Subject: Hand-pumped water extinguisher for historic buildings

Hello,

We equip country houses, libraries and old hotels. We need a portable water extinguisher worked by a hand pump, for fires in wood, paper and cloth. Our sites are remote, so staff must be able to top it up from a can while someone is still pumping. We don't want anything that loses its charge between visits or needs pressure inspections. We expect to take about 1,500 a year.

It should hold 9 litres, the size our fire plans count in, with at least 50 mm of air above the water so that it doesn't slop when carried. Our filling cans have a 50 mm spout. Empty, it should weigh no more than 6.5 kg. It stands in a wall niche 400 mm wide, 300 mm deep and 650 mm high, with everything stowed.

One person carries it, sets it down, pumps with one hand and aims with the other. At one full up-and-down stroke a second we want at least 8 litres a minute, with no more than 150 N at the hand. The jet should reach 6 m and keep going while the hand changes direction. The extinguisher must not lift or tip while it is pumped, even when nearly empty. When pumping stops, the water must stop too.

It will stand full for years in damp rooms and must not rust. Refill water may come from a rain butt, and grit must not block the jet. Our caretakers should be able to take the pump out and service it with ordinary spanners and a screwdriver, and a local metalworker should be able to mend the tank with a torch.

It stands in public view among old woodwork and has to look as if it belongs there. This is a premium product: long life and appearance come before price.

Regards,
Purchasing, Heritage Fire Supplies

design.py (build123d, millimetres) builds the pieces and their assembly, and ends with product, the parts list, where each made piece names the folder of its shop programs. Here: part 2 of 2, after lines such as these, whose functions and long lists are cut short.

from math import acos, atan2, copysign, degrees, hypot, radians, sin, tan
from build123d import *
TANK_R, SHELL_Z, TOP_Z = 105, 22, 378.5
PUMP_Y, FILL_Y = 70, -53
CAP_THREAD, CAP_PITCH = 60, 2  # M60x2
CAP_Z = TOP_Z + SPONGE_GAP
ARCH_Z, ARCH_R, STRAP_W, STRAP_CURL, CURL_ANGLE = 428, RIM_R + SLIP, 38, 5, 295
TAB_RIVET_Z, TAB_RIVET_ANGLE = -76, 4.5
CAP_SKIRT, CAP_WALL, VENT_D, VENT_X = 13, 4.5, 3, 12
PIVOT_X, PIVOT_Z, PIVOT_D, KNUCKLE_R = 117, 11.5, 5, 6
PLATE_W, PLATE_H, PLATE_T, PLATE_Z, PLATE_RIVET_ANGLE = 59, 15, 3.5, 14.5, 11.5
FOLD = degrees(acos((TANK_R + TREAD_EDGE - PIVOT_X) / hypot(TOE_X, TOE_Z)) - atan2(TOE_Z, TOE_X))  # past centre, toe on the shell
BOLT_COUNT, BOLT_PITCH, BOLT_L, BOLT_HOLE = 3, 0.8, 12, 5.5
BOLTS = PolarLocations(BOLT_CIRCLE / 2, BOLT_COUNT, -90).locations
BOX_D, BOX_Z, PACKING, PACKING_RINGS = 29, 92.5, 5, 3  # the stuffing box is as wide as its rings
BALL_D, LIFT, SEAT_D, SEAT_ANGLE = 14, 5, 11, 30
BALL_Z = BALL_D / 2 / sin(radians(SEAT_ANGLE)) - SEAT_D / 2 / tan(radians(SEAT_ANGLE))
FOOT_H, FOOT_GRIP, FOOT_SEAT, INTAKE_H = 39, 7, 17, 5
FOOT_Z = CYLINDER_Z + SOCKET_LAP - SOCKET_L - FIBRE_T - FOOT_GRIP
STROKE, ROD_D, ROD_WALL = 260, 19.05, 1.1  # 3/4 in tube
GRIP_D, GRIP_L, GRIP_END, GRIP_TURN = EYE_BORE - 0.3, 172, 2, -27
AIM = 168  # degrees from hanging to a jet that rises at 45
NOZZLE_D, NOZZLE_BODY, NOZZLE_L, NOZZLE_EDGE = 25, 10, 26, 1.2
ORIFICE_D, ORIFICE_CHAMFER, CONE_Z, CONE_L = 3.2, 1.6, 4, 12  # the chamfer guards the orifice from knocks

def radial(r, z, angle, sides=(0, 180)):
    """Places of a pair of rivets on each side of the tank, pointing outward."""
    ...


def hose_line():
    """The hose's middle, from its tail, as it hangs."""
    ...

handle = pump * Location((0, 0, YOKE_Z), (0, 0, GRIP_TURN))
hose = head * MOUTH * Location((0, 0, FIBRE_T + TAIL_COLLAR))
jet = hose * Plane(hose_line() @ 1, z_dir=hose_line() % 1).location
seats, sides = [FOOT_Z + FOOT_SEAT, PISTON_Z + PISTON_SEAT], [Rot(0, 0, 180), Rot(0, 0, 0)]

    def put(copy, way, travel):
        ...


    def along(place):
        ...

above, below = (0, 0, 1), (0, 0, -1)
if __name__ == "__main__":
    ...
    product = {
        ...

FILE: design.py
        "joints": [
            {"name": "pump", "type": "turn-slide", "on": "tank", "moves": "plunger", "at": [0, PUMP_Y, TOP_Z + BOX_Z], "axis": above,
             "range": [0, STROKE], "holds_by": ["Packing ring-2", "Rod-1"]},
            # each ball is also free to spin in its cage
            {"name": "foot valve", "type": "slide", "on": "tank", "moves": "foot ball", "at": [0, PUMP_Y, seats[0] + BALL_Z], "axis": above,
             "range": [0, LIFT], "holds_by": "load"},
            {"name": "piston valve", "type": "slide", "on": "plunger", "moves": "piston ball", "at": [0, PUMP_Y, seats[1] + BALL_Z], "axis": above,
             "range": [0, LIFT], "holds_by": "load"},
            {"name": "near tread", "type": "hinge", "on": "tank", "moves": "near tread", "at": [-PIVOT_X, 0, PIVOT_Z], "axis": [0, -1, 0],
             "range": [0, FOLD], "holds_by": ["Wave washer-1", "Tread-1"]},
            {"name": "far tread", "type": "hinge", "on": "tank", "moves": "far tread", "at": [PIVOT_X, 0, PIVOT_Z], "axis": [0, -1, 0],
             "range": [0, FOLD], "holds_by": ["Wave washer-3", "Tread-2"]},
            {"name": "cap", "type": "screw", "on": "tank", "moves": "cap", "at": [0, FILL_Y, CAP_Z], "axis": above,
             "pitch": CAP_PITCH, "range": [0, 360 * CAP_SKIRT / CAP_PITCH], "comes_out": True},
            {"name": "aim", "type": "hinge", "on": "tank", "moves": "nozzle", "at": (hose * hose_line()) @ 0.3, "axis": hose.y_axis.direction,
             "range": [-AIM, 0], "flexes": "Hose-1", "holds_by": "hand"},
        ],
        "stops": [
            {"joint": "pump.slide", "at": 0, "between": ["Yoke-1", "Packing nut-1"]},
            {"joint": "pump.slide", "at": STROKE, "between": ["Piston-1", "Pump head-1"]},
            {"joint": "foot valve", "at": 0, "between": ["Valve ball-1", "Foot valve-1"]},
            {"joint": "foot valve", "at": LIFT, "between": ["Valve ball-1", "Stop screw-1"]},
            {"joint": "piston valve", "at": 0, "between": ["Valve ball-2", "Piston-1"]},
            {"joint": "piston valve", "at": LIFT, "between": ["Valve ball-2", "Rod end-1"]},
            {"joint": "near tread", "at": 0, "between": ["Tread-1", "Shell-1"]},
            {"joint": "near tread", "at": FOLD, "between": ["Tread-1", "Tread bracket-1"]},
            {"joint": "far tread", "at": 0, "between": ["Tread-2", "Tread bracket-2"]},
            {"joint": "far tread", "at": FOLD, "between": ["Tread-2", "Shell-1"]},
        ],
        "order": [
            {"group": "top", "steps": [
                {"put": ["Top-1"]}, put("Reinforcing plate-1", below, 20), put("Fill collar-1", below, 20)]},
            {"put": ["Shell-1"]}, put("@top", above, 20), put("Strap-1", above, 40),
            *[put(f"Strap rivet-{k}", along(place), 12) for k, place in enumerate(radial(0, 0, TAB_RIVET_ANGLE), 1)],
            {"put": ["Hand pad-1"], "path": [[0, 0, -20], [0, -STRAP_W, 0]]},
            put("Bottom-1", below, 20), put("Base band-1", below, 15),  # both enter corner first; the seaming chuck sets the bottom's depth
            put("Tread bracket-1", (-1, 0, 0), 15), put("Tread bracket-2", (1, 0, 0), 15),
            *[put(f"Bracket rivet-{k}", along(place), 12) for k, place in enumerate(radial(0, 0, PLATE_RIVET_ANGLE), 1)],
            put("Tread-1", (-1, 0, 0), 40), put("Tread-2", (1, 0, 0), 40),
            {"put": ["Wave washer-1", "Wave washer-2"], "from": [-1, 0, 0], "travel": 25},
            {"put": ["Wave washer-3", "Wave washer-4"], "from": [1, 0, 0], "travel": 80},
            put("Tread pin-1", (0, 1, 0), 40), put("Tread pin-2", (0, -1, 0), 40),
            {"group": "piston", "steps": [{"put": ["Piston-1"]}, put("Piston ring-1", below, 12), put("Valve ball-2", above, 45)]},
            {"group": "plunger", "steps": [{"put": ["Rod-1"]}, put("Rod plug-1", above, 20), put("Rod end-1", below, 20), put("@piston", below, 20)]},
            {"group": "foot", "steps": [
                {"put": ["Foot valve-1"]}, put("Strainer-1", below, 5), put("Valve ball-1", above, 30), put("Stop screw-1", (0, 1, 0), 35),
                put("Foot washer-1", above, 35)]},
            {"group": "pump", "steps": [
                {"put": ["Pump head-1"]}, put("Cylinder-1", below, 20), put("Foot socket-1", below, 15), put("@plunger", below, 480), put("@foot", below, 35),
                *[put(f"Packing ring-{k + 1}", above, 55) for k in range(PACKING_RINGS)], put("Gland-1", above, 40), put("Packing nut-1", above, 45)]},
            put("Head gasket-1", above, 10), put("@pump", above, 520),
            *[{"put": [f"Head screw-{k}"], "path": [[0, 0, BOLT_L + 1], place.x_axis.direction * 3, [0, 0, 150]]} for k, place in enumerate(BOLTS, 1)],
            put("Yoke-1", above, 40), put("Yoke nut-1", above, 65),
            put("Grip-1", -handle.x_axis.direction, GRIP_L), *[put(f"Grip screw-{k}", handle.y_axis.direction, 20) for k in (1, 2)],
            {"group": "nozzle", "steps": [{"put": ["Nozzle-1"]}, put("Nozzle tip-1", along(jet), 10)]},
            {"group": "hose", "steps": [
                {"put": ["Hose-1"]}, put("Ferrule-1", -along(hose), 12), put("Ferrule-2", along(jet), 12), put("@nozzle", along(jet), 25),
                put("Hose tail-1", -along(hose), 25), put("Tail washer-1", -along(hose), 15)]},
            put("@hose", along(hose), 25),
            {"group": "cap", "steps": [{"put": ["Fill cap-1"]}, put("Cap gasket-1", below, 20)]},
            put("@cap", above, 20),
        ],
        "show": [
            {"move": {"near tread": FOLD, "aim": -55}, "seconds": 0.8},
            *[{"move": {"piston valve": 0, "foot valve": LIFT}, "seconds": 0.1}, {"move": {"pump.slide": STROKE}, "seconds": 1},
              {"move": {"foot valve": 0, "piston valve": LIFT}, "seconds": 0.1}, {"move": {"pump.slide": 0}, "seconds": 1}] * 2,
            {"move": {"piston valve": 0, "near tread": 0, "aim": 0}, "seconds": 0.8},
        ],
        "carries": [{"on": ["Bottom-1"], "newtons": 115}, {"on": ["Tread-2"], "newtons": 700}],
        "spec": {
            "work": [{"drive": "pump.slide", "by": "arm", "out": "pump.slide", "travel": STROKE, "newtons": 90}],
            "loads": [{"joint": "pump.slide", "newtons": 150}, {"on": "Strap-1", "newtons": 180, "way": above, "at": [0, 0, ARCH_Z + ARCH_R]},
                      {"in": "Cylinder-1", "bar": 5}, {"in": "Pump head-1", "bar": 5}],
            # the valves open in turn, not together, and 7% of the water runs back through the antisiphon hole
            "flows": [{"of": "water", "bar": 2.6, "in": [0, PUMP_Y, FOOT_Z + INTAKE_H - 2], "out": (jet * Pos(0, 0, NOZZLE_L - 3)).position, "bore": ORIFICE_D,
                       "open": {"foot valve": LIFT, "piston valve": LIFT}, "shut": {"foot valve": 0, "piston valve": 0}}],
        },
    }
